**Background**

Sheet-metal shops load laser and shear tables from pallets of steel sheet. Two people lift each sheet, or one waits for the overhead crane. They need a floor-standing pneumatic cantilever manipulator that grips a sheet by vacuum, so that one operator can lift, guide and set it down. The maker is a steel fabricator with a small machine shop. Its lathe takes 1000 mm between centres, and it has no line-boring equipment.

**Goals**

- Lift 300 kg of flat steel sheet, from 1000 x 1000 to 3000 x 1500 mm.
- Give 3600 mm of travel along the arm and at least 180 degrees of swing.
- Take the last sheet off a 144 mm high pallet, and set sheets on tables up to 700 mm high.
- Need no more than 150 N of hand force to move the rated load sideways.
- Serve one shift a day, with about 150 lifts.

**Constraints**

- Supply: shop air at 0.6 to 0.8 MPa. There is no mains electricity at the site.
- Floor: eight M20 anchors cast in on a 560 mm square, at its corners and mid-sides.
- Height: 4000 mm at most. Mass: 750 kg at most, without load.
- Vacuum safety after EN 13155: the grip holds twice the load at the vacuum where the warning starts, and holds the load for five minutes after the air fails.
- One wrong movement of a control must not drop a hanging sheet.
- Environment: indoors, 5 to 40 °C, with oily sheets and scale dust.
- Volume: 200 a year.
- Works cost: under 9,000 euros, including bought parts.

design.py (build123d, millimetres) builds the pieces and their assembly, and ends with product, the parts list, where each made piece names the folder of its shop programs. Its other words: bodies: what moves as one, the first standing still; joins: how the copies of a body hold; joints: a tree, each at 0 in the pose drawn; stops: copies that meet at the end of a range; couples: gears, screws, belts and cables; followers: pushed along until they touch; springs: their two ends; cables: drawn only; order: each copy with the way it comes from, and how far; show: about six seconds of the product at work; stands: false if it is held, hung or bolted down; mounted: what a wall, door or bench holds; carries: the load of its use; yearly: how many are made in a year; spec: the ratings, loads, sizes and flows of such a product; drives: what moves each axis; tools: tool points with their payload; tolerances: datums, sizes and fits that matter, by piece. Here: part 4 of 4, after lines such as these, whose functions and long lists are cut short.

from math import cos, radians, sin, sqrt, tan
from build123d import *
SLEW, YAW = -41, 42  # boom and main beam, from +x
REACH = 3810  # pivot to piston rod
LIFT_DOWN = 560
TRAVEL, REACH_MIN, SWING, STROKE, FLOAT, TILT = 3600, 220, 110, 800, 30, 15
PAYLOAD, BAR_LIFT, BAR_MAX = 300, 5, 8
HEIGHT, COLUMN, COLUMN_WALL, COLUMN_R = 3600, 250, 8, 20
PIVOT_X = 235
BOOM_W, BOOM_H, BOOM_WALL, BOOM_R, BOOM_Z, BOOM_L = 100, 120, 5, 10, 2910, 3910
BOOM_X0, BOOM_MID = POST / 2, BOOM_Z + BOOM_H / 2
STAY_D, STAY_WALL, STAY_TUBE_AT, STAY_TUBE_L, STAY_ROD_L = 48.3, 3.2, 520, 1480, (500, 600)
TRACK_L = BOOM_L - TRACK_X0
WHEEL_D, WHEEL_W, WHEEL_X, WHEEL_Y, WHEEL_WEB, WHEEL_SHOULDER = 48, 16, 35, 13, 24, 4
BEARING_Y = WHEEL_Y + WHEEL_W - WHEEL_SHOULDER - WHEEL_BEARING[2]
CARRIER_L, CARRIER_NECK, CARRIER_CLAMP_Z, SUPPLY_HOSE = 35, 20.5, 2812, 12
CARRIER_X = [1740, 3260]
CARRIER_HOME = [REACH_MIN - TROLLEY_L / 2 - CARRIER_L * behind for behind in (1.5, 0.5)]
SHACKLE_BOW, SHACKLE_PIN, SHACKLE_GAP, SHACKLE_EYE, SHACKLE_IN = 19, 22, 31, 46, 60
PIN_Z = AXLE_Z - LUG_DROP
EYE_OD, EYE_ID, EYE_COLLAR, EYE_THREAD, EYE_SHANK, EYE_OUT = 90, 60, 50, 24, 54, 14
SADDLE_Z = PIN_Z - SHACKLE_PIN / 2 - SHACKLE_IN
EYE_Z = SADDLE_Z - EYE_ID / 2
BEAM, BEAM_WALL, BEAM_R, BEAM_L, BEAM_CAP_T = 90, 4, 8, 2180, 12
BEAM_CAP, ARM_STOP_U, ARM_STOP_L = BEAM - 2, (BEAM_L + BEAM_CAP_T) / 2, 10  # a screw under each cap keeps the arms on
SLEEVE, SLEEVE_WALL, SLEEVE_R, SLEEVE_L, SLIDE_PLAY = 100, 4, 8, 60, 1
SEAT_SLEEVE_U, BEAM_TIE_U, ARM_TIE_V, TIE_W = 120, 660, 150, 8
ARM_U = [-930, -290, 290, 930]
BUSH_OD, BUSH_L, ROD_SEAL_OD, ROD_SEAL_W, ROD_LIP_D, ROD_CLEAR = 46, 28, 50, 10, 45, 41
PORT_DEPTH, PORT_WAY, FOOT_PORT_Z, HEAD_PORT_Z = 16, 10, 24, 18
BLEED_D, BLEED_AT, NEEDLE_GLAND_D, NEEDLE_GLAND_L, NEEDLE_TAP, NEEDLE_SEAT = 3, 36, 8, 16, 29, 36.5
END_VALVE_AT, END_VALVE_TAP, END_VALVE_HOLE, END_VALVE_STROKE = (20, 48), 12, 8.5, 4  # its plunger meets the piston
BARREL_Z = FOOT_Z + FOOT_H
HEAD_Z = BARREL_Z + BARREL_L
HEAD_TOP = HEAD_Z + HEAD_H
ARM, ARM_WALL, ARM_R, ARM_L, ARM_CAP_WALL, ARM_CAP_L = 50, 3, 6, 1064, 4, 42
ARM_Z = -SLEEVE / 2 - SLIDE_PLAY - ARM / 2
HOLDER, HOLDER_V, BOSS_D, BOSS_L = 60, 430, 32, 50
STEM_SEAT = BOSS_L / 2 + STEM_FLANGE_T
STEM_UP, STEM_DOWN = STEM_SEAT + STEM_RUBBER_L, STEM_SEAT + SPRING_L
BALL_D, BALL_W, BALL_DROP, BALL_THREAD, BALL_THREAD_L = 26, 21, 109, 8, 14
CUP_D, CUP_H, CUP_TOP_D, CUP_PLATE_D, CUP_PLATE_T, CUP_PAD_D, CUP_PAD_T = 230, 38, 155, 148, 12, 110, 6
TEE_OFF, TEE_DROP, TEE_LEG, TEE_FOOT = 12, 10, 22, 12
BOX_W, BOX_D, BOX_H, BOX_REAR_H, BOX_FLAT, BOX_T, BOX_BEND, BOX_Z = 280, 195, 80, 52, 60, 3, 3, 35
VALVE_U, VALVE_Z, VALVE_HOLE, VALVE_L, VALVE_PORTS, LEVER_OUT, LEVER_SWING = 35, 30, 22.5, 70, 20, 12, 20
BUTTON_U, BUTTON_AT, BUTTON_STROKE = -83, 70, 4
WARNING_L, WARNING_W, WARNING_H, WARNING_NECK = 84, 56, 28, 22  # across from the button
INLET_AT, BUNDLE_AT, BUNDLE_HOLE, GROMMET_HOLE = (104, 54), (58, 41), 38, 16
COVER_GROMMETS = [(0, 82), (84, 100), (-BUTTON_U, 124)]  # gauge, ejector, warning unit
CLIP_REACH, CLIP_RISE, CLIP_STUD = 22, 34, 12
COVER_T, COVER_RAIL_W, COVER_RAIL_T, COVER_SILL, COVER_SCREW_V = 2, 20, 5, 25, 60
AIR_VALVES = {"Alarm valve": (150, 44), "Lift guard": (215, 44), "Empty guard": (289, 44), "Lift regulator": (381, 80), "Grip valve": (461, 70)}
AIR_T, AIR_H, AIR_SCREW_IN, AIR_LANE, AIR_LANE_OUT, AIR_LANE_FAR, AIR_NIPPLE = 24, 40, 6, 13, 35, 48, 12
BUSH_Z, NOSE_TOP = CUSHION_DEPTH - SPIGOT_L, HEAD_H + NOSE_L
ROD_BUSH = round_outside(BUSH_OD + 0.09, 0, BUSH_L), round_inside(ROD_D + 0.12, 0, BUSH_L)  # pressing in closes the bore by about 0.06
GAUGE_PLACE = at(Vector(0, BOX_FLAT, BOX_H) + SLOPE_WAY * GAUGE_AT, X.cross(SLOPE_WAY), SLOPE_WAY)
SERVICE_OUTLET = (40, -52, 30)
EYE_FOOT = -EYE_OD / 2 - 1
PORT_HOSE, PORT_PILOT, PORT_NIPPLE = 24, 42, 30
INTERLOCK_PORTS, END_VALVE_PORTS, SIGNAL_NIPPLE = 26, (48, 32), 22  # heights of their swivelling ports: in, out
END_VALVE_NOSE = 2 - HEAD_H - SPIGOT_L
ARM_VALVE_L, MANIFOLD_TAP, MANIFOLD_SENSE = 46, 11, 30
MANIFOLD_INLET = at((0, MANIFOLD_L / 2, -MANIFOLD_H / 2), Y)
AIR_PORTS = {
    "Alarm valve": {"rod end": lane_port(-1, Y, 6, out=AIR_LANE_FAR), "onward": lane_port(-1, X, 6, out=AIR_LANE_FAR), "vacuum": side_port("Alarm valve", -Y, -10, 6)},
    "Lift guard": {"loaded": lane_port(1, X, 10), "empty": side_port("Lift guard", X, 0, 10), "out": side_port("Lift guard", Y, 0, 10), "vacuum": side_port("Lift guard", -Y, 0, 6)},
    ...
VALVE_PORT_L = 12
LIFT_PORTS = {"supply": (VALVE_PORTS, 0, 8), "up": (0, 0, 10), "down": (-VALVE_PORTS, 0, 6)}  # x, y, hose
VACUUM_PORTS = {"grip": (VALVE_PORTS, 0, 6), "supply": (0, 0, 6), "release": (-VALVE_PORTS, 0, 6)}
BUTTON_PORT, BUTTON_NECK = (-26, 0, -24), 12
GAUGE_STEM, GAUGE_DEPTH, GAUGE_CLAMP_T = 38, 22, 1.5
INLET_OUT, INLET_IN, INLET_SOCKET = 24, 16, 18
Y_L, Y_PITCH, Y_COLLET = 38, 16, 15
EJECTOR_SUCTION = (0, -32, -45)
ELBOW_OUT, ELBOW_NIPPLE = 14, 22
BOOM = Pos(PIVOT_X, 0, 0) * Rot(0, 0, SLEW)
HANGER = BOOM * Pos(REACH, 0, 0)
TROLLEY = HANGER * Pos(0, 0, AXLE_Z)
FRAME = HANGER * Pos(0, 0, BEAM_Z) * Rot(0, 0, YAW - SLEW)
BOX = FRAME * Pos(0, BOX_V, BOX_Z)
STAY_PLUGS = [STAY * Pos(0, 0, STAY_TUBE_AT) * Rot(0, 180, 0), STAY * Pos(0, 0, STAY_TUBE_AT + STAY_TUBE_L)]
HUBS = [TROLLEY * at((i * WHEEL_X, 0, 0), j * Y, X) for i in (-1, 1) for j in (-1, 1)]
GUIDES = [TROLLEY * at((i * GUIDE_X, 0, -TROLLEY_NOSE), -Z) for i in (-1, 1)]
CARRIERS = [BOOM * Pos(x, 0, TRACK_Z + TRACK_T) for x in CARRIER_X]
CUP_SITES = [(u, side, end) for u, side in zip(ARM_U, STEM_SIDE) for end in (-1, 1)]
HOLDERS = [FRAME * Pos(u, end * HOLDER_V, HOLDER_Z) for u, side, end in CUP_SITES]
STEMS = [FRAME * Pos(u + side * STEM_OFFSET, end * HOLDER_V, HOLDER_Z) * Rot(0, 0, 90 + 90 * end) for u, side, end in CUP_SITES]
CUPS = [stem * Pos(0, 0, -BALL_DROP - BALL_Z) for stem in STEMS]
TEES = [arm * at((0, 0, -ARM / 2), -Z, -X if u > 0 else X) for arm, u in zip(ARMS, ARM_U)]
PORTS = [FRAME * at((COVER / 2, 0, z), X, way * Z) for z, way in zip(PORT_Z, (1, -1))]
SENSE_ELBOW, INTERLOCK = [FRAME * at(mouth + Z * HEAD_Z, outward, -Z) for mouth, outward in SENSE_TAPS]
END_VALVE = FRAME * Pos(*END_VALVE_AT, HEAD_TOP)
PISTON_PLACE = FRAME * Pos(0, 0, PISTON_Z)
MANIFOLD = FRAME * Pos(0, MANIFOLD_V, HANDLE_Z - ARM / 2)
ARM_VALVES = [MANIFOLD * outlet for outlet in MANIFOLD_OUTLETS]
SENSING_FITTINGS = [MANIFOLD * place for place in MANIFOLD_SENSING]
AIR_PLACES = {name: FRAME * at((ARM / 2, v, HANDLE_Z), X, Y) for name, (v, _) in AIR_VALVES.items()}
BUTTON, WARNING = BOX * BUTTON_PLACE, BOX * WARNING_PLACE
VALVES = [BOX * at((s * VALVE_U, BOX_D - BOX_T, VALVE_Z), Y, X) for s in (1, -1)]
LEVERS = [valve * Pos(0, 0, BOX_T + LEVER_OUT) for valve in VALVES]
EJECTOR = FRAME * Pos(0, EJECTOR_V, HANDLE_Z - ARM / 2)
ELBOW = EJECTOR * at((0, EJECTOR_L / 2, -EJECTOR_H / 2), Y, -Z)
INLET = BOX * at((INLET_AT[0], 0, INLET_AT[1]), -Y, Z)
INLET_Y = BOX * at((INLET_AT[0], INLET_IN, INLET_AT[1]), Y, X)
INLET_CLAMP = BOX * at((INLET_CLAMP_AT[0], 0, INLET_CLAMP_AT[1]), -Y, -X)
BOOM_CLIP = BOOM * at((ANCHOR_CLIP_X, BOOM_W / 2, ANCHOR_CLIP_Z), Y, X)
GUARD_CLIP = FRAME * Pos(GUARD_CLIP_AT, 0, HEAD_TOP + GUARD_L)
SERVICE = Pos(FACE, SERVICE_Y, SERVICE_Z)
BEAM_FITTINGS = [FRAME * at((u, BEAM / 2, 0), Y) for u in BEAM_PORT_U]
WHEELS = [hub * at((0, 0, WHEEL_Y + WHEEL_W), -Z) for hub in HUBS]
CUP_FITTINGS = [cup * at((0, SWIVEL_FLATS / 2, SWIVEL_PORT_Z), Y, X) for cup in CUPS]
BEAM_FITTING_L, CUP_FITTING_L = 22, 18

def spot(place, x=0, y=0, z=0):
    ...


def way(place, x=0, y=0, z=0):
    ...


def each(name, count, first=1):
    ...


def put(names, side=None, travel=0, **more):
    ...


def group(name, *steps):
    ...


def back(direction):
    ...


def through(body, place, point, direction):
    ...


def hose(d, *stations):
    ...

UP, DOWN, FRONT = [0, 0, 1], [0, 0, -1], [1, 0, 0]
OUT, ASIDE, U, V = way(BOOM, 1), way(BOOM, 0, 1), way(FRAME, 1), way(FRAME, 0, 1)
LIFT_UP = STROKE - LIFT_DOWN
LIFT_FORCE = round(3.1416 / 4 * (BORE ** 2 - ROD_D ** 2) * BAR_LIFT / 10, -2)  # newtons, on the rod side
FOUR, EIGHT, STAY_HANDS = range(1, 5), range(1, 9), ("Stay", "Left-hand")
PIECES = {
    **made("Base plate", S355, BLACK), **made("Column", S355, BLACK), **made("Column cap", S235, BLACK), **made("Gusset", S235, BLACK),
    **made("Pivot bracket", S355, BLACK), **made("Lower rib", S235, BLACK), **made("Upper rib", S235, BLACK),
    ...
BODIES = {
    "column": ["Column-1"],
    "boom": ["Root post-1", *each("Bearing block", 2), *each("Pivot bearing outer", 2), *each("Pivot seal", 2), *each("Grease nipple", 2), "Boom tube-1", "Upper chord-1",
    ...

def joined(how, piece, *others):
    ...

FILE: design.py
# All welds are MAG fillet and flare welds, made before painting or plating. The track is welded along both upper corners, and the beam's caps are welded air-tight and ground flush.
JOINS = [
    *joined("weld", "Column-1", "Base plate-1", "Column cap-1", *each("Pivot bracket", 2), *each("Gusset", 8), *each("Lower rib", 2), *each("Upper rib", 2)),
    *joined("weld", "Base plate-1", *each("Gusset", 8)), *joined("weld", "Pivot bracket-1", *each("Lower rib", 2)), *joined("weld", "Pivot bracket-2", *each("Upper rib", 2)),
    *joined("weld", "Root post-1", *each("Bearing block", 2), "Boom tube-1", "Upper chord-1"),
    *joined("weld", "Boom tube-1", "Tip plate-1", *each("Side plate", 6), "Track-1"), *joined("weld", "Upper chord-1", "Chord cap-1", *each("Side plate", 6), "Lug pad-1"),
    *joined("weld", "Bearing block-2", "Root lug-1"), *joined("weld", "Lug pad-1", "Chord lug-1"), *joined("weld", "Stay tube-1", "Stay plug-1", "Left-hand plug-1"),
    *joined("weld", "Track-1", *each("Track cleat", 2)),
    *[[f"Bearing block-{i}", f"{name}-{i}", "press"] for i in (1, 2) for name in ("Pivot bearing outer", "Pivot seal")],
    *joined("press", "Trolley plate-1", *each("Axle", 2)),
    *[[f"Wheel-{i}", f"Wheel bearing outer-{i}", "press"] for i in FOUR],
    *joined("press", "Rod extension-1", "Swivel pin-1", "Extension pin-1"),  # their holes are drilled through stud and rod when these are tight
    *joined("press", "Inlet fitting-1", "Inlet Y-1"),  # the union's collet grips its stem
    *joined("press", "Head cover-1", "Rod bush-1", "Rod seal-1", "Cushion seal-2", "Barrel O-ring-2", "Rod guard-1"),
    *joined("press", "Bottom cover-1", "Cushion seal-1", "Barrel O-ring-1"),
    *joined("weld", "Cylinder seat-1", "Beam sleeve-5", "Beam sleeve-6", "Handle arm-1", "Handle strap-1"), *joined("weld", "Handle arm-1", "Handle strap-1"),
    *joined("weld", "Main beam-1", *each("Beam cap", 2)), *[[f"Cross arm-{i}", f"Beam sleeve-{i}", "weld"] for i in FOUR],
    *[[f"Beam sleeve-{i}", f"Sleeve nut-{i}", "weld"] for i in range(1, 7)],
    *[[f"Holder sleeve-{i}", f"Holder {name}-{i}", "weld"] for i in EIGHT for name in ("boss", "nut")],
    *[[f"Holder boss-{(i + 1) // 2}", f"Stem bush-{i}", "press"] for i in range(1, 17)],
    *[[f"Cross arm-{(i + 1) // 2}", f"Arm cap-{i}", "press"] for i in EIGHT],
    *[[f"Suction cup-{i}", f"Cup plate-{i}", "overmould"] for i in EIGHT],
    *joined("tie", "Main beam-1", *each("Beam cable tie", 2)), *[[f"Cross arm-{i + 1}", f"Arm cable tie-{i}", "tie"] for i in (1, 2)],
    *joined("weld", "Box hood-1", "Handle arm-1", *each("Box side", 2), *each("Grip tube", 2), "Box frame-1"),
    *joined("weld", "Box frame-1", *each("Box side", 2)), *[[f"Grip tube-{i}", f"Hand grip-{i}", "press"] for i in (1, 2)],
]

# Close to the column the frame is lifted and turned, so that the column enters between the inner arms. The slew's whole range holds with the trolley run out.
NEAR_COLUMN = {"slew": -SLEW, "lift": 230, "yaw": -167}
TRAVEL_IN, TRAVEL_OUT = REACH_MIN - REACH, REACH_MIN + TRAVEL - REACH

# Arms and holders are set to the sheet, outward from the middle. Each stands as (place, what it meets there) at the inner and the outer end.
# The cable ties end some of these ranges; they are moved for closer settings
TIE_ROOM, ARM_OUT = (SLEEVE_L + TIE_W) / 2, ARM_STOP_U - 5 - SLEEVE_L / 2
ARM_ENDS = [[(BEAM_TIE_U + TIE_ROOM, f"Beam cable tie-{n}"), (ARM_OUT, f"Arm stop screw, thread lock-{n}")] if outer else
            [(SEAT_SLEEVE_U + SLEEVE_L, f"Beam sleeve-{n + 4}"), (BEAM_TIE_U - TIE_ROOM, f"Beam cable tie-{n}")] for n, outer in ((1, True), (1, False), (2, False), (2, True))]
HOLDER_OUT = ARM_L / 2 + ARM_CAP_WALL - ARM_CAP_L - SLEEVE_L / 2
HOLDER_ENDS = [[(ARM_TIE_V + TIE_ROOM, f"Arm cable tie-{i // 2}") if i in (3, 5) else ((SLEEVE + SLEEVE_L) / 2 - end * SLIDE_PLAY, f"Beam sleeve-{(i + 1) // 2}"), (HOLDER_OUT, f"Arm cap-{i}")]
               for i, (u, side, end) in enumerate(CUP_SITES, 1)]
JOINTS = [
    {"name": "slew", "type": "hinge", "on": "column", "moves": "boom", "at": [PIVOT_X, 0, BOOM_MID], "axis": UP, "range": [-SWING - SLEW, SWING - SLEW]},
    {"name": "travel", "type": "slide", "on": "boom", "moves": "trolley", "at": spot(TROLLEY), "axis": OUT, "range": [TRAVEL_IN, TRAVEL_OUT], "after": NEAR_COLUMN},
    {"name": "swing", "type": "hinge", "on": "trolley", "moves": "shackle", "at": spot(HANGER, z=PIN_Z), "axis": ASIDE, "slack": True},
    {"name": "sway", "type": "hinge", "on": "shackle", "moves": "eye", "at": spot(HANGER, z=SADDLE_Z + (EYE_OD - EYE_ID) / 4), "axis": OUT, "slack": True},
    # The supply hose limits the yaw to about half a turn each way; the swivel itself has no stop
    {"name": "yaw", "type": "hinge", "on": "eye", "moves": "rod", "at": spot(HANGER, z=EYE_Z + EYE_FOOT + 6), "axis": UP},
    # The round rod could also turn in its seals, but the swivel turns first
    {"name": "lift", "type": "slide", "on": "rod", "moves": "frame", "at": spot(PISTON_PLACE), "axis": UP, "range": [-LIFT_DOWN, LIFT_UP]},
    *[{"name": f"carrier {i}", "type": "slide", "on": "boom", "moves": f"carrier {i}", "at": spot(place), "axis": OUT} for i, place in enumerate(CARRIERS, 1)],
    *[{"name": f"wheel {i}", "type": "hinge", "on": "trolley", "moves": f"wheel {i}", "at": spot(hub, z=BEARING_Y + 4), "axis": ASIDE} for i, hub in enumerate(HUBS, 1)],
    *[{"name": f"guide roller {i}", "type": "hinge", "on": "trolley", "moves": f"guide roller {i}", "at": spot(guide, z=5), "axis": UP} for i, guide in enumerate(GUIDES, 1)],
    *[{"name": f"{name.lower()} lever", "type": "hinge", "on": "frame", "moves": f"{name.lower()} lever", "at": spot(lever), "axis": U, "range": [-LEVER_SWING, LEVER_SWING],
       "holds_by": [f"{name} lever-1", f"{name} valve-1"]} for name, lever in zip(("Lift", "Vacuum"), LEVERS)],
    {"name": "lowering button", "type": "slide", "on": "frame", "moves": "lowering button", "at": spot(BUTTON), "axis": way(BUTTON, z=-1), "range": [0, BUTTON_STROKE],
     "holds_by": ["Lowering button-1", "Lowering valve-1"]},
    {"name": "stroke-end plunger", "type": "slide", "on": "frame", "moves": "stroke-end plunger", "at": spot(END_VALVE, z=END_VALVE_NOSE), "axis": UP, "range": [0, END_VALVE_STROKE]},
    *[{"name": f"arm {i}", "type": "slide", "on": "frame", "moves": f"arm {i}", "at": spot(FRAME, u), "axis": way(FRAME, u), "range": [place - abs(u) for place, _ in ends],
       "holds_by": [f"Arm set screw-{i}", "Main beam-1"], **({"after": {"arm 1": ARM_OUT + ARM_U[0]}} if i == 2 else {})} for i, u, ends in zip(FOUR, ARM_U, ARM_ENDS)],
    *[{"name": f"holder {i}", "type": "slide", "on": f"arm {(i + 1) // 2}", "moves": f"holder {i}", "at": spot(holder), "axis": way(FRAME, 0, site[2]), "range": [place - HOLDER_V for place, _ in ends],
       "holds_by": [f"Star knob-{i}", f"Cross arm-{(i + 1) // 2}"]} for i, holder, site, ends in zip(EIGHT, HOLDERS, CUP_SITES, HOLDER_ENDS)],
    # Each stem rises against its spring as the cup lands. The give of its rubber buffer under load is left out of the range
    *[{"name": f"float {i}", "type": "slide", "on": f"holder {i}", "moves": f"stem {i}", "at": spot(stem), "axis": UP, "range": [0, FLOAT]} for i, stem in enumerate(STEMS, 1)],
    *[{"name": f"cup {i}", "type": "ball", "on": f"stem {i}", "moves": f"cup {i}", "at": spot(stem, z=-BALL_DROP), "axis": UP, "range": [-TILT, TILT], "holds_by": "load"} for i, stem in enumerate(STEMS, 1)],
]

STOPS = [
    {"joint": "slew", "at": -SWING - SLEW, "between": ["Boom tube-1", "Slew pad-1"]}, {"joint": "slew", "at": SWING - SLEW, "between": ["Boom tube-1", "Slew pad-2"]},
    {"joint": "travel", "at": TRAVEL_OUT, "between": ["Trolley plate-1", "Tip buffer-1"]}, {"joint": "travel", "at": TRAVEL_IN, "between": ["Trolley plate-1", "Stop bush-1"]},
    {"joint": "lift", "at": -LIFT_DOWN, "between": ["Piston-1", "Head cover-1"]}, {"joint": "lift", "at": LIFT_UP, "between": ["Piston-1", "Bottom cover-1"]},
    *[{"joint": f"arm {i}", "at": place - abs(u), "between": [f"Beam sleeve-{i}", stop]} for i, u, ends in zip(FOUR, ARM_U, ARM_ENDS) for place, stop in ends],
    *[{"joint": f"holder {i}", "at": place - HOLDER_V, "between": [f"Holder sleeve-{i}", stop]} for i, ends in zip(EIGHT, HOLDER_ENDS) for place, stop in ends],
    *[{"joint": f"float {i}", "at": 0, "between": [f"Stem washer-{2 * i - 1}", f"Stem buffer-{i}"]} for i in EIGHT],
    *[{"joint": f"float {i}", "at": FLOAT, "between": [f"Stem washer-{2 * i}", f"Stem bush-{2 * i}"]} for i in EIGHT],
]

CARRIER_RUNS = [home - x for x, home in zip(CARRIER_X, CARRIER_HOME)]
COUPLES = [
    {"follows": "carrier 2", "drive": "travel", "ratio": CARRIER_RUNS[1] / TRAVEL_IN, "cable": True},
    {"follows": "carrier 1", "drive": "carrier 2", "ratio": CARRIER_RUNS[0] / CARRIER_RUNS[1], "cable": True},
    *[{"follows": f"wheel {i}", "drive": "travel", "ratio": -360 / 3.1416 / WHEEL_D, "friction": True, "between": [f"Wheel-{i}", "Track-1"]} for i in FOUR],
]

FOLLOWERS = [{"joint": "stroke-end plunger", "between": ["Stroke-end plunger-1", "Piston-1"], "toward": -1}]
SPRINGS = [{"copy": f"Stem spring-{i}", "from": [f"holder {i}", spot(stem, z=-STEM_SEAT)], "to": [f"stem {i}", spot(stem, z=-STEM_DOWN)]} for i, stem in enumerate(STEMS, 1)]


# Each vacuum hose has a service loop, and keeps slack with its arm or holder at the outer stop and the beam at either trim stop
def arm_hose(i):
    """From its valve to the tee under arm i. An outer arm's loop arches up behind the beam; an inner arm's lies on the arm."""
    s, body = 1 if ARM_U[i - 1] > 0 else -1, f"arm {i}"
    if i in (1, 4):
        between = [on_frame((s * 160, 64, 12), (s, -0.1, 0)), on_frame((s * BEAM_TIE_U, BEAM / 2 + 5.5, 0), (s, 0, 0)),
                   on_frame((s * 735, 58, 55), (s * 0.45, 0.1, 1)), on_frame((s * 805, 72, 120), (s, 0.2, 0)),
                   through(body, FRAME, (s * 862, 84, 45), (0, 0, -1)), through(body, FRAME, (s * 838, 58, -82), (-s * 0.1, -0.8, -0.7))]
    else:
        between = [on_frame((s * 290, 262, -40), (s, 0, -0.1)), through(body, FRAME, (s * 400, 190, -48), (0, -1, 0)),
                   through(body, FRAME, (s * 290, 125, -43), (-s, -0.1, 0)), through(body, FRAME, (s * 200, 55, -95), (0, -1, -0.4))]
    return hose(8, through("frame", ARM_VALVES[i - 1], (0, 0, ARM_VALVE_L), (0, 0, 1)), *between, through(body, TEES[i - 1], (TEE_OFF + TEE_LEG, 0, TEE_DROP), (-1, 0, 0)))


def cup_hose(i):
    """From its arm's tee to cup i; it bows out level on the stem's side, clear of the sheet."""
    (u, side, end), arm = CUP_SITES[i - 1], (i + 1) // 2
    leg, tied = end if u > 0 else -end, arm in (2, 3) and end < 0
    tie = [through(f"arm {arm}", FRAME, (u, -ARM_TIE_V, ARM_Z - ARM / 2 - 5.5), (0, -1, 0))] * tied
    bow = through(f"holder {i}", FRAME, (u + side * (115 if tied else 150), end * (270 if tied else 220), -165), (0, end, -0.3))
    return hose(8, through(f"arm {arm}", TEES[arm - 1], (TEE_OFF, leg * TEE_LEG, TEE_DROP), (0, leg, 0)), *tie, bow, through(f"cup {i}", CUP_FITTINGS[i - 1], (0, 0, CUP_FITTING_L), (0, 0, -1)))


# A hose leaves a port with sense 1, and enters it with sense -1
def on_frame(point, direction):
    return through("frame", FRAME, point, direction)


def in_box(point, direction):
    return through("frame", BOX, point, direction)


def lever_port(valve, name, sense=1):
    x, y, _ = (LIFT_PORTS, VACUUM_PORTS)[valve][name]
    return through("frame", VALVES[valve], (x, y, -VALVE_L - VALVE_PORT_L), (0, 0, -sense))


def air_port(valve, name, sense=1):
    root, outward, _ = AIR_PORTS[valve][name]
    return through("frame", AIR_PLACES[valve], tuple(root + outward * AIR_NIPPLE), tuple(outward * sense))


def inlet_port(side):
    return through("frame", INLET_Y, (side * Y_PITCH / 2, 0, Y_L), (0, 0, 1))


def bundle(u, z, sense=1):
    """Through the front grommet, so far from its middle."""
    return in_box((BUNDLE_AT[0] + u, BOX_T / 2, BUNDLE_AT[1] + z), (0, -sense, 0))


def cover_hole(i):
    return in_box((*COVER_GROMMETS[i], -COVER_T / 2), (0, 0, -1))


def fitting(place, length, sense=-1):
    return through("frame", place, (0, 0, length), (0, 0, sense))


def over_carrier(i):
    """The supply hose crosses the track in each clamp; run in, its loops hang side by side like a coil's."""
    body, x = f"carrier {i}", CARRIER_X[i - 1]
    return [through(body, BOOM, (x - 90, -100, CARRIER_CLAMP_Z - 35), (1, 0.1, 0.5)), *[through(body, BOOM, (x, y, CARRIER_CLAMP_Z), (0, 1, 0)) for y in (-16, 16)],
            through(body, BOOM, (x + 90, 100, CARRIER_CLAMP_Z - 50), (1, 0.1, -0.8))]


LIFT, VACUUM = 0, 1
# One supply: shop air, regulated to 6 bar, about 600 l/min, through the service unit, whose lockable valve is the stop. There is no wiring: the warning unit has its own cell.
# The supply hose is clamped at the boom, in both carriers and before the inlet. It slides in the guard clip; its loop beside the handle arm is the slack for lift and yaw.
# Vacuum: the ejector keeps the main beam empty. The grip valve joins the manifold to the beam, or vents it; it has no shut position, and stays set without air.
#   Gauge and warning unit read the manifold. Each arm valve feeds the two cups of its arm.
# Up: lift valve, regulator, lift guard, lock valve, rod end. With the manifold at -50 kPa the lift guard passes 5 bar, which stalls at one and a half times the rated load.
#   Else it passes the 1.3 bar for the empty frame, but these come through the empty guard, which the grip valve opens only while it vents the cups.
#   So with "grip" set nothing is lifted, however light, before the vacuum is there.
# Down: the lift valve's other outlet opens the lock valve, and the frame sinks by its weight; the rod end vents through the regulator, or through the shut empty guard.
#   The lock valve's two throttles set both speeds, and the throttle on the bottom port steadies the rise.
# Grip and release: the vacuum valve is fed from the "down" line through the stroke-end valve and the load interlock, and release is the opposite way from "down": it takes two hands.
#   The interlock sits in a tap of its own, and passes only under 0.3 bar. The empty frame hangs at 0.85 bar, and sinks at 0.6 or more, so the frame itself must stand on its cups,
#   whatever the sheet weighs. The stroke-end valve shuts before the piston lies on the head, so a load that hangs on the stroke's end doesn't count as landed.
#   A burst hose in this line leaves the grip as it is.
# Air lost, or stopped: lock valve and non-return valve hold the load, and the lowering button bleeds the rod end without any supply; it also vents it for lock-out.
# Warning: the warning unit sounds and flashes for as long as the cups hold on less than 55 kPa of vacuum, with any sheet, at any height, with or without air.
#   If the beam rises past -50 kPa, the alarm valve also bleeds the rod end through the whistle, and a load over 45 kg sinks at 25 mm/s, onto what lies below or to the stroke's end.
#   The orifice in the sensing elbow sets that speed, also for the button and for a burst hose of theirs.
# The cylinder has no rod lock: if the rated load is torn off, the trapped air throws the frame up by as much as 270 mm. The operator stands behind the grips, not over them.
CABLES = [
    hose(SUPPLY_HOSE, through("column", SERVICE, SERVICE_OUTLET, (0, 0, 1)),
         through("column", Pos(), (400, -110, 1900), (0.1, 0, 1)),
         through("boom", BOOM, (180, 72, 2700), (0, 0, 1)),
         *[through("boom", BOOM_CLIP, (x, 0, CLIP_REACH), (1, 0, 0)) for x in (-10, 10)],
         through("boom", BOOM, (520, 76, 2780), (1, 0, -0.7)),
         through("carrier 1", BOOM, (1200, 0, 2620), (1, -0.25, 0)), *over_carrier(1),
         through("carrier 1", BOOM, (2350, 0, 2360), (1, -0.2, 0)), *over_carrier(2),
         through("trolley", BOOM, (3640, 70, 2420), (0.6, 0, -1)),
         through("frame", GUARD_CLIP, (CLIP_REACH, 0, CLIP_RISE), (0, 0, -1)),
         on_frame((135, 75, HEAD_TOP), (0.1, 0.1, -1)),
         on_frame((290, 190, 380), (0.45, 0.25, -1)),
         on_frame((490, 350, 130), (0.2, 0.6, -1)),
         on_frame((360, 440, 55), (-1, 0, 0)),
         on_frame((170, 420, 60), (-1, -0.1, 0.2)),
         through("frame", INLET_CLAMP, (CLIP_REACH, 0, CLIP_RISE + 12), (0, 0, -1)),
         fitting(INLET, INLET_OUT)),
    hose(8, inlet_port(-1), in_box((90, 72.5, 50.5), (-0.55, 0.75, -0.33)), in_box((75.5, 82, 42), (-0.85, 0.16, -0.5)), in_box((61, 91.5, 33.5), (-0.55, 0.75, -0.33)),
         lever_port(LIFT, "supply", -1)),
    hose(8, inlet_port(1), in_box((98, 90, 42), (-0.6, 0.6, -0.8)), cover_hole(1), on_frame((42, 585, -45), (-0.7, -1, 0)), through("frame", ELBOW, (ELBOW_NIPPLE, 0, ELBOW_OUT), (-1, 0, 0))),

    # Up and down
    hose(10, lever_port(LIFT, "up"), bundle(2, 0), air_port("Lift regulator", "in", -1)),
    hose(10, air_port("Lift regulator", "loaded"), air_port("Lift guard", "loaded", -1)),
    hose(10, air_port("Lift regulator", "empty"), air_port("Empty guard", "in", -1)),
    hose(10, air_port("Empty guard", "out"), air_port("Lift guard", "empty", -1)),
    hose(6, air_port("Grip valve", "released"), air_port("Empty guard", "vacuum", -1)),
    hose(10, air_port("Lift guard", "out"), on_frame((94, 10, 520), (0, -0.1, 1)), through("frame", PORTS[1], (PORT_NIPPLE, 0, PORT_HOSE), (-1, 0, 0))),
    hose(6, lever_port(LIFT, "down"), bundle(-7, 8), on_frame((42, 490, 104), (0, -1, 0.1)), on_frame((90, 250, 170), (0.1, -1, 0.8)), on_frame((116, 10, 560), (0, -0.1, 1)),
         through("frame", PORTS[1], (PORT_NIPPLE, 0, PORT_PILOT), (-1, 0, 0))),

    # Grip and release
    hose(6, through("frame", PORTS[1], (-PORT_NIPPLE, 0, PORT_PILOT), (-1, 0, 0)), through("frame", END_VALVE, (SIGNAL_NIPPLE, 0, END_VALVE_PORTS[0]), (-1, 0, 0))),
    hose(6, through("frame", END_VALVE, (SIGNAL_NIPPLE, 0, END_VALVE_PORTS[1]), (1, 0, 0)), on_frame((80, 72, HEAD_TOP + 32), (0, 1, 0)),
         on_frame((56, 96, HEAD_TOP + 30), (-1, 0, -0.2)), through("frame", INTERLOCK, (-SIGNAL_NIPPLE, 0, INTERLOCK_PORTS), (1, 0, 0))),
    hose(6, through("frame", INTERLOCK, (SIGNAL_NIPPLE, 0, INTERLOCK_PORTS), (1, 0, 0)), on_frame((108, 50, 560), (0, 0.1, -1)), on_frame((104, 250, 145), (-0.1, 1, -0.8)),
         on_frame((78, 470, 76), (-0.1, 1, -0.1)), bundle(10, -6, -1), in_box((40, 50, 16), (-1, 0.5, -0.1)), in_box((-15, 66, 18), (-1, 0.5, 0.2)), lever_port(VACUUM, "supply", -1)),
    hose(6, lever_port(VACUUM, "grip"), in_box((-12, 84, 32), (0.3, -1, 0.1)), bundle(-11, 0), air_port("Grip valve", "grip", -1)),
    hose(6, lever_port(VACUUM, "release"), in_box((0, 48, 58), (1, -0.3, 0.1)), bundle(2, 12), air_port("Grip valve", "release", -1)),

    # The rod end's bleed
    hose(6, through("frame", SENSE_ELBOW, (ELBOW_NIPPLE, 0, ELBOW_OUT), (1, 0, 0)), on_frame((34, 90, 400), (0, 0.05, -1)), air_port("Alarm valve", "rod end", -1)),
    hose(6, air_port("Alarm valve", "onward"), on_frame((72, 480, 63), (-0.05, 1, 0)), bundle(2, -12, -1), in_box((10, 36, 26), (-1, 0.1, 0)), in_box((-40, 46, 32), (-1, 0.2, 0.3)),
         through("frame", BUTTON, BUTTON_PORT, (1, 0, 0))),

    # Vacuum: the three hoses that end in the beam have slack for its trim
    hose(10, through("frame", EJECTOR, EJECTOR_SUCTION, (0, -1, 0)), on_frame((-70, 260, -8), (0, -1, 0)), fitting(BEAM_FITTINGS[0], BEAM_FITTING_L)),
    hose(10, air_port("Grip valve", "beam"), on_frame((52, 410, -35), (0, -1, 0)), on_frame((52, 210, -35), (0, -1, 0)), fitting(BEAM_FITTINGS[2], BEAM_FITTING_L)),
    hose(10, air_port("Grip valve", "cups"), on_frame((36, 393, -4), (-0.1, -1, 0)), fitting(MANIFOLD * MANIFOLD_INLET, BEAM_FITTING_L)),
    hose(6, air_port("Alarm valve", "vacuum"), on_frame((20, 155, 0), (-1, 0, -1)), on_frame((-10, 120, -20), (0, -1, 0)), fitting(BEAM_FITTINGS[1], BEAM_FITTING_L)),
    hose(6, air_port("Lift guard", "vacuum"), on_frame((37, 215, 8), (0, 0, -1)), on_frame((28, 207.5, -13), (-0.7, -0.55, -0.5)), on_frame((9, 192.5, -13), (-0.7, -0.55, 0.5)),
         fitting(SENSING_FITTINGS[0], CUP_FITTING_L)),
    hose(6, through("frame", WARNING, (0, 0, -WARNING_NECK), (0, 0, -1)), cover_hole(2), on_frame((50, 590, -62), (-0.4, -1, 0)), on_frame((0, 290, -64), (0, -1, 0)),
         fitting(SENSING_FITTINGS[1], CUP_FITTING_L)),
    hose(6, through("frame", BOX * GAUGE_PLACE, (0, 0, -GAUGE_STEM), (0, 0, -1)), cover_hole(0), on_frame((-15, 540, -55), (0, -1, 0)), on_frame((0, 300, -50), (0, -1, 0)),
         fitting(SENSING_FITTINGS[2], CUP_FITTING_L)),
    *[arm_hose(i) for i in FOUR], *[cup_hose(i) for i in EIGHT],
]


def cup_steps(i):
    """Builds holder i with its stem and cup."""
    upper, lower = 2 * i - 1, 2 * i
    return [
        group(f"cup {i}", put(f"Cup plate-{i}"), put(f"Suction cup-{i}", in_place="poured"),  # pressed and vulcanised on
              put(f"Cup O-ring-{i}", UP, 20), put(f"Swivel base, thread lock-{i}", UP, 40),
              put(f"Cup fitting-{i}", way(CUP_FITTINGS[i - 1], z=1), 30)),
        group(f"holder {i}", put(f"Holder sleeve-{i}"), put([f"Holder boss-{i}", f"Holder nut-{i}"], UP, 80), put(f"Stem bush-{upper}", UP, 50), put(f"Stem bush-{lower}", DOWN, 50),
              put(f"Cup stem-{i}", UP, 220), put(f"Stem buffer-{i}", UP, 70), put(f"Stem washer-{upper}", UP, 30), put(f"Stem locknut-{upper}", UP, 30),
              put(f"Stem spring-{i}", DOWN, 100), put(f"Stem washer-{lower}", DOWN, 70), put(f"Stem locknut-{lower}", DOWN, 70),
              put(f"Swivel cap, thread lock-{i}", DOWN, 60), put(f"Stem ball, thread lock-{i}", DOWN, 40), put(f"@cup {i}", DOWN, 60)),
    ]


def arm_steps(i):
    """Builds arm i with its two holders."""
    near, far = 2 * i - 1, 2 * i
    return [*cup_steps(near), *cup_steps(far),
            group(f"arm {i}", put(f"Cross arm-{i}"), put(f"Beam sleeve-{i}", UP, 60), put(f"Sleeve nut-{i}", back(V), 20), put(f"@holder {near}", back(V), 200), put(f"@holder {far}", V, 200),
                  put(each("Star knob", 2, near), UP, 40), put(f"Arm cap-{near}", back(V), 60), put(f"Arm cap-{far}", V, 60),
                  put(f"Arm tee-{i}", DOWN, 30), put(f"Tee screw-{i}", DOWN, 30))]


def stay_steps(hand, plug, rod_l):
    outward = way(plug, z=1)
    return [put(f"{hand} plug-1", outward, 40), put(f"{hand} rod-1", outward, 70), put(f"{hand} nut-1", outward, rod_l), put(f"{hand} nut-2", outward, 60), put(f"{hand} clevis-1", outward, 50)]


def wheel_steps(i):
    side = way(HUBS[i - 1], z=1)
    return [put(f"Wheel spacer-{i}", side, 40), put(f"@wheel {i}", side, 40), put(f"Axle clip-{i}", side, 20)]


ORDER = [
    group("column", put("Base plate-1"), put("Column-1", UP, 100),
          *[put(each("Gusset", 2, 2 * i + 1), way(Rot(0, 0, 90 * i), 1, 0, 1), 300) for i in range(4)],
          put(each("Pivot bracket", 2), FRONT, 100), put([*each("Lower rib", 2), *each("Upper rib", 2)], FRONT, 250), put("Column cap-1", UP, 50)),
    put(each("Anchor stud", 8)), put("@column", UP, 150), put(each("Anchor washer", 8), UP, 90), put(each("Anchor nut", 8), UP, 90),
    put(each("Slew pad", 2), FRONT, 40), put(each("Slew pad washer", 4), FRONT, 40), put(each("Slew pad screw, thread lock", 4), FRONT, 50),
    put("Service unit-1", FRONT, 60), put(each("Service unit screw", 2), FRONT, 100),
    group("stay", put("Stay tube-1"), *[step for end in zip(STAY_HANDS, STAY_PLUGS, STAY_ROD_L) for step in stay_steps(*end)]),
    # The post is welded first, and both bearing seats are bored in it then; the boom's nearest seam lies 30 mm from a seat
    group("post", put("Root post-1"), put("Bearing block-1", DOWN, 60), put("Bearing block-2", UP, 60), put("Root lug-1", OUT, 40)),
    group("boom weldment", put("@post"), put(["Boom tube-1", "Upper chord-1"], OUT, 100),
          put(["Tip plate-1", "Chord cap-1"], OUT, 40), put(each("Side plate", 6)[::2], back(ASIDE), 40), put(each("Side plate", 6)[1::2], ASIDE, 40),
          put("Lug pad-1", UP, 80), put("Chord lug-1", UP, 80), put("Track-1", DOWN, 70), put(each("Track cleat", 2), DOWN, 70)),
    group("boom", put("@boom weldment"), put("@stay", UP, 100), put(each("Stay shim", 4), UP, 60), put(each("Stay bolt", 2), ASIDE, 90), put(each("Stay locknut", 2), back(ASIDE), 50),
          *[step for i, side in ((1, DOWN), (2, UP)) for step in (put([f"Pivot bearing outer-{i}", f"Pivot bearing inner-{i}"], side, 60), put(f"Pivot seal-{i}", side, 30))],
          put([*each("Grease nipple", 2), "Boom hose clamp-1"], ASIDE, 30),
          put("Stop bush-1", OUT, TRACK_L), put("Stop bolt-1", back(ASIDE), 120), put("Stop washer-1", ASIDE, 30), put("Stop locknut-1", ASIDE, 30)),
    put("@boom", OUT, 300), put("Stub pin-1", DOWN, 80), put(each("Stub pin screw, thread lock", 4), DOWN, 50), put("Stub pin-2", UP, 80), put(each("Stub pin screw, thread lock", 4, 5), UP, 50),
    *[group(f"wheel {i}", put(f"Wheel-{i}"), put([f"Wheel bearing outer-{i}", f"Wheel bearing inner-{i}"], way(WHEELS[i - 1], z=1), 20),
            put(f"Wheel clip-{i}", way(WHEELS[i - 1], z=1), 20)) for i in FOUR],
    group("trolley", put("Trolley plate-1"), put(each("Axle", 2), ASIDE, 60), *[step for i in FOUR for step in wheel_steps(i)],
          put(each("Guide spacer", 2), DOWN, 30), *[put([f"Guide roller outer-{i}", f"Guide roller inner-{i}"], DOWN, 30) for i in (1, 2)], put(each("Guide screw, thread lock", 2), DOWN, 40)),
    *[put(f"Hose carrier-{i}", OUT, BOOM_L + 50 - x) for i, x in enumerate(CARRIER_X, 1)], put("@trolley", OUT, 220),
    group("end plate", put("End plate-1"), put("Tip buffer-1", back(OUT), 40), put("Tip buffer nut-1", OUT, 30), put("Tip post-1", UP, 40), put("Tip post nut-1", UP, 240)),
    put("@end plate", OUT, 60), put(each("End plate screw, thread lock", 4), OUT, 40),
    group("piston", put("Piston-1"), put("Piston guide ring-1", in_place="wound"), put("Piston seal-1", UP, 50), put("Piston seal-2", DOWN, 30), put("Piston O-ring-1", UP, 50)),
    group("piston rod", put("Piston rod-1"), put("@piston", DOWN, 60), put("Cushion plug-1", DOWN, 30), put("Piston screw, thread lock-1", DOWN, 110)),
    *[group(f"needle {i}", put(f"Cushion needle-{i}"), put(f"Needle O-ring-{i}", V, 15)) for i in (1, 2)],
    group("head", put("Head cover-1"), put("Rod bush-1", DOWN, 90), put("Cushion seal-2", DOWN, 20), put("Rod seal-1", UP, 20), put("Barrel O-ring-2", DOWN, 20),
          put("@needle 2", V, 50), put("Needle clip-2", V, 15), put(["Stroke-end valve-1", "Stroke-end plunger-1"], UP, 100)),
    group("swivel", put(["Swivel eye-1", "Swivel stud-1"]), put("Swivel nut-1", DOWN, 70)),
    group("guard", put("Rod guard-1"), put("Guard hose clip-1", UP, 30)),
    group("cylinder", put("Bottom cover-1"), put("Cushion seal-1", UP, 20), put("Barrel O-ring-1", UP, 20), put("@needle 1", V, 50), put("Needle clip-1", V, 15), put("Cylinder barrel-1", UP, 40),
          put("@piston rod", UP, 650), put(each("Tie rod, thread lock", 4), UP, 40), put("@head", UP, 480), put(each("Tie rod washer", 4), UP, 30), put(each("Tie rod nut", 4), UP, 30),
          put("@guard", UP, 360), put("Load interlock-1", V, 20), put(["Exhaust throttle-1", "Lock valve-1"], U, 50), put("Sensing elbow-1", V, 20),
          put("Rod extension-1", UP, 60), put("Extension pin-1", ASIDE, 60), put("@swivel", UP, 70), put("Swivel pin-1", ASIDE, 60)),
    group("box", put("Box hood-1"), put(each("Grip tube", 2), V, 220), put("Box side-1", back(U), 30), put("Box side-2", U, 30), put("Box frame-1", DOWN, 30)),
    group("beam", put("Main beam-1"), put("Beam cap-1", back(U), 30), put("Beam cap-2", U, 30)),
    *[step for i in FOUR for step in arm_steps(i)],
    group("box cover", put("Box cover-1"), put(each("Cover grommet", 3), DOWN, 20)),
    group("seat weldment", put("Cylinder seat-1"), put("Handle arm-1", V, 60), put("Handle strap-1", DOWN, 30), put(each("Beam sleeve", 2, 5), DOWN, 60),
          put(each("Sleeve nut", 2, 5), back(V), 20), put("@box", V, 60)),
    group("manifold", put("Manifold-1"), put("Vacuum fitting-3", V, 20), put(each("Arm valve", 2), back(U), 20), put(each("Arm valve", 2, 3), U, 20),
          put(each("Sensing fitting", 3), DOWN, 20)),
    group("alarm", put("Alarm valve-1"), put("Whistle-1", DOWN, 20)),

    group("lifter", put("@seat weldment"), put("@cylinder", UP, 80), put(each("Seat screw, thread lock", 4), DOWN, 60), put("@beam", U, 1300), put(each("Star knob", 2, 9), back(V), 40),
          put("@arm 2", back(U), 900), put("@arm 1", back(U), 300), put("@arm 3", U, 900), put("@arm 4", U, 300), put(each("Arm set screw", 4), back(V), 30),
          put([*each("Arm stop screw, thread lock", 2), *each("Trim stop screw, thread lock", 2)], DOWN, 20),
          put([*each("Vacuum fitting", 2), "Alarm fitting-1"], V, 30), put("@manifold", DOWN, 80), put(each("Manifold screw", 2), DOWN, 40),
          put("@alarm", U, 40), put([f"{name}-1" for name in AIR_VALVES][1:], UP, 80), put(each("Valve screw", 10), U, 50),
          put([*each("Beam cable tie", 2), *each("Arm cable tie", 2)], in_place="tied"),
          put("Inlet fitting-1", back(V), 50), put("Inlet nut-1", path=[[40 * v for v in V], [-30 * u for u in U], [0, 0, -90]]), put("Front grommet-1", back(V), 20),
          put("Inlet hose clamp-1", back(V), 30), put("Inlet clamp nut-1", path=[[40 * v for v in V], [-50 * u for u in U], [0, 0, -90]]),
          put("Inlet Y-1", path=[[35 * v for v in V], [-45 * u for u in U], [0, 0, -90]]), put("Warning unit-1", way(WARNING, z=1), 40), put("Valve nut-4", way(WARNING, z=-1), 90),
          *[put([f"{name} valve-1", f"{name} lever-1"], path=[[-81 * v for v in V], [0, 0, -80]]) for name in ("Lift", "Vacuum")], put(each("Valve nut", 2), V, 110),
          put(["Lowering valve-1", "Lowering button-1"], way(BUTTON, z=-1), 100), put("Valve nut-3", way(BUTTON, z=1), 30),
          put("Vacuum gauge-1", way(BOX * GAUGE_PLACE, z=1), 60), *[put(f"Gauge {name}-1", way(BOX * GAUGE_PLACE, z=-1), 90) for name in ("clamp", "nut")],
          put("@box cover", DOWN, 40), put(each("Cover screw", 4), DOWN, 30),
          group("ejector", put("Vacuum ejector-1"), put("Ejector elbow-1", V, 20)), put("@ejector", DOWN, 40), put(each("Ejector screw", 2), DOWN, 90),
          put(each("Hand grip", 2), V, 140),
          put("Shackle bow-1", turn={"at": spot(HANGER, z=SADDLE_Z + SHACKLE_GAP / 2), "axis": OUT, "angle": 90}, path=[[0, 0, -14], [120 * v for v in ASIDE]])),
    put("@lifter", DOWN, 80), put(each("Shackle spacer", 2), OUT, 60), put("Shackle pin-1", ASIDE, 120), put("Shackle locknut-1", back(ASIDE), 40),
]


def floats(rise):
    return {f"float {i}": rise for i in EIGHT}


product = {
    "name": "Pneumatic cantilever vacuum lifting manipulator",
    "yearly": 200,
    "pieces": PIECES, "bodies": BODIES, "joins": JOINS, "joints": JOINTS, "stops": STOPS, "couples": COUPLES, "followers": FOLLOWERS, "springs": SPRINGS, "cables": CABLES, "order": ORDER,
    # The sealed regulator caps the force; the brake is the lock valve
    "drives": [{"joint": "lift", "by": ["Piston-1", "Cylinder barrel-1"], "rated": LIFT_FORCE, "peak": LIFT_FORCE, "speed": 120, "brake": True}],
    "tools": [{"on": "Main beam-1", "at": spot(FRAME, z=-BEAM / 2), "payload_kg": PAYLOAD}],
    "carries": [{"on": each("Cup plate", 8), "newtons": round(PAYLOAD * 9.81)}],
    "tolerances": {
        "Head cover": {"features": [{"at": [BUSH_OD / 2, 0, BUSH_Z + BUSH_L / 2], "size": "H7"}]},
        "Rod bush": {"features": [{"at": [ROD_BUSH[0][1][0] / 2, 0, BUSH_L / 2], "size": "js7"}]},
    },
    "stands": False, "mounted": ["Base plate-1", *each("Anchor stud", 8)],
    "show": [
        {"move": {"lift lever": -LEVER_SWING, "lift": -498}, "seconds": 1},
        {"move": {"vacuum lever": -LEVER_SWING, "lift": -518, **floats(20)}, "seconds": 0.4},
        {"move": {"lift lever": LEVER_SWING, "vacuum lever": 0, "lift": 230, **floats(0)}, "seconds": 1.3},
        {"move": {"lift lever": 0, "slew": 110, "travel": -1850, "yaw": -90}, "seconds": 2},
        {"move": {"lift lever": -LEVER_SWING, "lift": 110, **floats(20)}, "seconds": 0.6},
        {"move": {"vacuum lever": LEVER_SWING}, "seconds": 0.3},
        {"move": {"lift lever": LEVER_SWING, "vacuum lever": 0, "lift": 200, **floats(0)}, "seconds": 0.4},
        {"move": {"lift lever": 0, "slew": 0, "travel": 0, "yaw": 0, "lift": 0}, "seconds": 1.6},
    ],
    "spec": {
        "grams": 620000,
        "size": [None, None, HEIGHT],
        "mates": [["Head cover-1", "G1/2"], ["Bottom cover-1", "G1/2"], ["Main beam-1", "G1/4"], ["Swivel base, thread lock-1", "G1/8"]],
        "work": [{"drive": "lift", "by": "fluid", "out": "lift", "travel": STROKE, "newtons": round(PAYLOAD * 9.81), "rated": LIFT_FORCE}],
        "loads": [{"in": "Cylinder barrel-1", "bar": BAR_MAX}],
        "flows": [
            {"of": "air", "bar": BAR_MAX, "in": spot(PORTS[1], z=-PORT_DEPTH), "out": spot(FRAME, BLEED_AT, 0, HEAD_Z - 60), "bore": 5},
            {"of": "air", "bar": BAR_MAX, "in": spot(PORTS[0], z=-PORT_DEPTH), "out": spot(FRAME, 0, 0, BARREL_Z + 60), "bore": 8},
            {"of": "air", "bar": 0.85, "in": spot(CUPS[0], z=1 - CUP_PLATE_T), "out": spot(CUP_FITTINGS[0], z=CUP_FITTING_L - 2), "bore": 5},  # a vacuum
        ],
    },
}
